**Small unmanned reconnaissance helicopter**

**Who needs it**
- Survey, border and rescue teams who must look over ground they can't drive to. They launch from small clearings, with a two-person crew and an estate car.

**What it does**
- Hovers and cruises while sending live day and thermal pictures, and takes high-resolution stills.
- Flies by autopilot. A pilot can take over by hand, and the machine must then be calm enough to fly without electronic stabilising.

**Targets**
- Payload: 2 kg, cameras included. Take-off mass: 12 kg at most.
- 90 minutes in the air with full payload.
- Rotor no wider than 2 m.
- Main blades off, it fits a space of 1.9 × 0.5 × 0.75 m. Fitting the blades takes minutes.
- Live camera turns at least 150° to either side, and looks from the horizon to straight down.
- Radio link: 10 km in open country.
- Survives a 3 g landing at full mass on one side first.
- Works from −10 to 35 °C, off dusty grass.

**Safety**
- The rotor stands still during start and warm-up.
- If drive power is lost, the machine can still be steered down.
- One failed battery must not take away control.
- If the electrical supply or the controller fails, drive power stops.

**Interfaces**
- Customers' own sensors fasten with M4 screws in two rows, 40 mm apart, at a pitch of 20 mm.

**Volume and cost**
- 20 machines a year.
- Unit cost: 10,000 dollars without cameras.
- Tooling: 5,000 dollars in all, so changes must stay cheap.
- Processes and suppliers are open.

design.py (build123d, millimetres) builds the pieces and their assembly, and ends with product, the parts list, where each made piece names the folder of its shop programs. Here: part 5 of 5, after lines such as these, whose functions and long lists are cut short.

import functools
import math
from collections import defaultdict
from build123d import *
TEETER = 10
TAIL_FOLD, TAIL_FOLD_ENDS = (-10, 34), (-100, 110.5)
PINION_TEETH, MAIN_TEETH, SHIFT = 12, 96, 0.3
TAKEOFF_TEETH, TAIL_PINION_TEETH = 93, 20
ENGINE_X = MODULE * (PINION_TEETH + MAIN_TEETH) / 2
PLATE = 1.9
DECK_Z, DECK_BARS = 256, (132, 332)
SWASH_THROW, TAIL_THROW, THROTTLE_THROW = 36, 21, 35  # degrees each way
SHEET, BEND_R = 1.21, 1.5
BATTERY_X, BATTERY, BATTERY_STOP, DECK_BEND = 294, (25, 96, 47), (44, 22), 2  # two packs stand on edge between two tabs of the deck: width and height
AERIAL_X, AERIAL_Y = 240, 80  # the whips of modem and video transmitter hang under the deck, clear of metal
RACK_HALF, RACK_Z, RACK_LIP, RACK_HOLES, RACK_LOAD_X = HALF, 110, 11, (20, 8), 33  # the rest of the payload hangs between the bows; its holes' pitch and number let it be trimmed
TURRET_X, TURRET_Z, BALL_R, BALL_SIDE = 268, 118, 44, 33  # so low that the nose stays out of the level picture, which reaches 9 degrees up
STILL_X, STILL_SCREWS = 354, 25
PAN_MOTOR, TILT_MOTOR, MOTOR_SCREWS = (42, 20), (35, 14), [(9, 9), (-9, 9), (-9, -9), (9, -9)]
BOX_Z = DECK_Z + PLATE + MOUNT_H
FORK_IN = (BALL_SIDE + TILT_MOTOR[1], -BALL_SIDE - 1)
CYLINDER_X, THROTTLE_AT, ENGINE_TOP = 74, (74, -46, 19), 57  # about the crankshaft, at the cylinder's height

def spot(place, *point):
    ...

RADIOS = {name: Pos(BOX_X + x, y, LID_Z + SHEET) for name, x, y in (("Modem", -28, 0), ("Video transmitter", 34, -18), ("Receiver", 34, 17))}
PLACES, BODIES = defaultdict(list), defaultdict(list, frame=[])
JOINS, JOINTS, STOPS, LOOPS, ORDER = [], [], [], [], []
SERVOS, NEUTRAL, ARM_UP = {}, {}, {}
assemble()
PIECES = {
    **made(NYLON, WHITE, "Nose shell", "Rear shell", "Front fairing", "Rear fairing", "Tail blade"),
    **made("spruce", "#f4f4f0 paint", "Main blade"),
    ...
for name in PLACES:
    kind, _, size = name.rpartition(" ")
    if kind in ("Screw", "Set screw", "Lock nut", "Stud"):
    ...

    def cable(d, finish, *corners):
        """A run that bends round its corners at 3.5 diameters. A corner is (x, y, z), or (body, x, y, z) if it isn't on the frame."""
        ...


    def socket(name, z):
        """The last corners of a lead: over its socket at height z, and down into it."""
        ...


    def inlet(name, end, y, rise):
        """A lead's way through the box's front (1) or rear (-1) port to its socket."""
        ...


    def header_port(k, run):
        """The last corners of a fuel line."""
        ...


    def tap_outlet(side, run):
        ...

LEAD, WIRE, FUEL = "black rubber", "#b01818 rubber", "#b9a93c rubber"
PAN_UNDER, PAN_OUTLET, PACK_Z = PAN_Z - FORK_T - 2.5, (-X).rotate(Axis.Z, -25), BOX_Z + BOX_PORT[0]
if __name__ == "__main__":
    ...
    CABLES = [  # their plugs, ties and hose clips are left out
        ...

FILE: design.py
        *(cable(3.5, WIRE, *((BATTERY_X - side * BATTERY[0] / 2 + shift, side * y, PACK_Z) for shift, y in ((5, BATTERY[1] / 2), (5, 64))), (261.5, side * 64, PACK_Z), (261.5, side * 8.5, PACK_Z),
                *socket(f"battery {k}", PACK_Z)) for k, side in ((1, 1), (2, -1))),
        cable(1.6, LEAD, (154, 38, BOX_Z + SHEET + 12), (154, 38, 296), *socket("inertial unit", 296)),
        # The radios' leads go in a loop round the lid's ends, so that it can be lifted with them plugged in
        cable(1.6, LEAD, *(tuple(spot(RADIOS["Modem"], -run, -4, 6)) for run in (23, 62)), (93, -4, 304), *inlet("modem", -1, -3, 7)[1:]),
        cable(1.6, LEAD, *(tuple(spot(RADIOS["Video transmitter"], run, 8, 5)) for run in (15, 48)), (265, -6, 304), *inlet("video transmitter", 1, -4, 7)[1:]),
        cable(1.6, LEAD, *(tuple(spot(RADIOS["Receiver"], run, -6, 6)) for run in (20, 48)), (265, 6, 304), *inlet("receiver", 1, 4, 7)[1:]),
        *(cable(2, LEAD, *(tuple(spot(RADIOS[name], 10, side * y, 5)) for y in (half, half + 40)), (AERIAL_X, side * AERIAL_Y, 305), (AERIAL_X, side * AERIAL_Y, DECK_Z + PLATE + 5))
          for name, side, half in (("Modem", 1, 15), ("Video transmitter", -1, 12))),
        cable(2, LEAD, *inlet("still camera", 1, 0, 3)[::-1], (258, -16, 242), (316, -20, 230), (316, -20, 200), (STILL_X - 24, -20, 200)),
        cable(1.6, LEAD, *inlet("pan motor", 1, 4, -3)[::-1], (253, 12, 242), (229, 18, 228), *(tuple(Vector(TURRET_X, 0, 204) + PAN_OUTLET * run) for run in (43, PAN_MOTOR[0] / 2))),
        cable(1.6, LEAD, *inlet("tilt motor", 1, 1.5, -1)[::-1], (256, 1, 242), (TURRET_X, 1, 224), ("camera pan", TURRET_X, 1, PAN_UNDER),
              ("camera pan", TURRET_X, FORK_IN[0] - 3.5, PAN_UNDER), ("camera pan", TURRET_X, FORK_IN[0] - 3.5, TURRET_Z + TILT_MOTOR[0] / 2)),
        cable(2, LEAD, *inlet("cameras", 1, -1, 0)[::-1], (259, -1, 242), (TURRET_X, -1, 224), ("camera pan", TURRET_X, -1, PAN_UNDER),
              ("camera pan", TURRET_X, -50, PAN_UNDER), ("camera pan", TURRET_X, -50, TURRET_Z), ("camera tilt", TURRET_X, -27.5, TURRET_Z)),
        cable(1.6, LEAD, *(("camera tilt", TURRET_X + x, y, TURRET_Z) for x, y in ((-1, -14.5), (-18, -14.5), (-18, 14.5), (-7, 14.5)))),
        cable(6, FUEL, tap_outlet(1, 0), tap_outlet(1, 20), *header_port(0, 23)),
        cable(6, FUEL, tap_outlet(-1, 0), header_port(1, 0)[-1]),
        cable(6, FUEL, *header_port(2, 22)[::-1], (90, -47, 178), (ENGINE_X + CYLINDER_X - 15, -47, 178)),
    ]


    def controls(collective, forward, right, pedal):
        """The mixing of the three swashplate servos, and the tail servo, in degrees of their arms."""
        lift = {"front servo": collective - forward, "left servo": collective + forward / 2 + right, "right servo": collective + forward / 2 - right}
        return {**{name: round(NEUTRAL[name] + ARM_UP[name] * up, 1) for name, up in lift.items()}, "tail servo": pedal}


    SERVO_DRIVE = {"rated": 0.7, "peak": 2, "speed": 375}
    product = {
        "name": "ZALA 421-06 unmanned reconnaissance helicopter",
        "yearly": 20,
        "pieces": PIECES,
        "bodies": dict(BODIES),
        # Round seats that are glued are set with retaining compound, and cased units with foam tape. Screws in metal have thread locker,
        # and rods cut their own tight thread in the nylon eyes
        "joins": JOINS,
        "joints": JOINTS,
        "loops": LOOPS,
        "stops": STOPS,
        "couples": [
            # The freewheel's own springs hold its rollers to the sleeve, where they wedge only while the engine drives; when it stops, the rotor overruns and the machine autorotates
            {"follows": "main gear", "drive": "main rotor", "ratio": 1, "between": ["Freewheel-1", "Freewheel sleeve-1"], "friction": True},
            {"follows": "clutch drum", "drive": "main gear", "ratio": -MAIN_TEETH / PINION_TEETH, "between": ["Engine pinion-1", "Main gear-1"]},
            {"follows": "engine", "drive": "clutch drum", "ratio": 1, "between": ["Clutch shoes-1", "Clutch drum-1"], "friction": True},
            {"follows": "take-off", "drive": "main rotor", "ratio": -TAKEOFF_TEETH / TAIL_PINION_TEETH, "between": ["Take-off shaft-1", "Take-off gear-1"]},
            {"follows": "torque tube", "drive": "take-off", "ratio": -1, "between": ["Mitre gear 8-1", "Mitre gear 6-1"]},
            {"follows": "tail rotor", "drive": "torque tube", "ratio": 1, "between": ["Mitre gear 6-2", "Mitre gear 8-2"]},
        ],
        "drives": [
            {"joint": "main rotor", "by": ["Engine-1", "Crankshaft-1"], "rated": 9, "peak": 11.5, "speed": 9000},
            *({"joint": name, "by": parts, **SERVO_DRIVE} for name, parts in SERVOS.items()),
            {"joint": "camera pan", "by": ["Pan stator-1", "Pan rotor-1"], "rated": 0.2, "peak": 0.3, "speed": 60},
            {"joint": "camera tilt", "by": ["Tilt stator-1", "Tilt rotor-1"], "rated": 0.12, "peak": 0.2, "speed": 60},
        ],
        "tools": [{"on": "Payload rack-1", "at": [RACK_LOAD_X, 0, RACK_Z], "payload_kg": 2}],
        "balances": True,
        "cables": CABLES,
        "order": ORDER,
        "show": [
            {"move": {**controls(0, 0, 0, 0), "teeter": -TEETER, "throttle servo": -THROTTLE_THROW, **{f"tail blade {k}": -fold for k, fold in enumerate(TAIL_FOLD, 1)}}, "seconds": 0.8},
            {"move": {**controls(SWASH_THROW, 0, 0, TAIL_THROW), "main rotor": 360, "throttle servo": THROTTLE_THROW, "camera tilt": 45}, "seconds": 1.3, "steady": True},
            {"move": {**controls(8, 25, 0, 8), "main rotor": 720, "camera pan": -90}, "seconds": 1.3, "steady": True},
            {"move": {**controls(8, 0, 24, -TAIL_THROW), "main rotor": 1080, "camera pan": 90}, "seconds": 1.3, "steady": True},
            {"move": {**controls(-SWASH_THROW, 0, 0, 0), "main rotor": 1440, "throttle servo": 0, "camera pan": 0, "camera tilt": 90}, "seconds": 1.3, "steady": True},
        ],
        "spec": {"size": [None, None, 570], "grams": 9100, "volts": 7.4},
    }
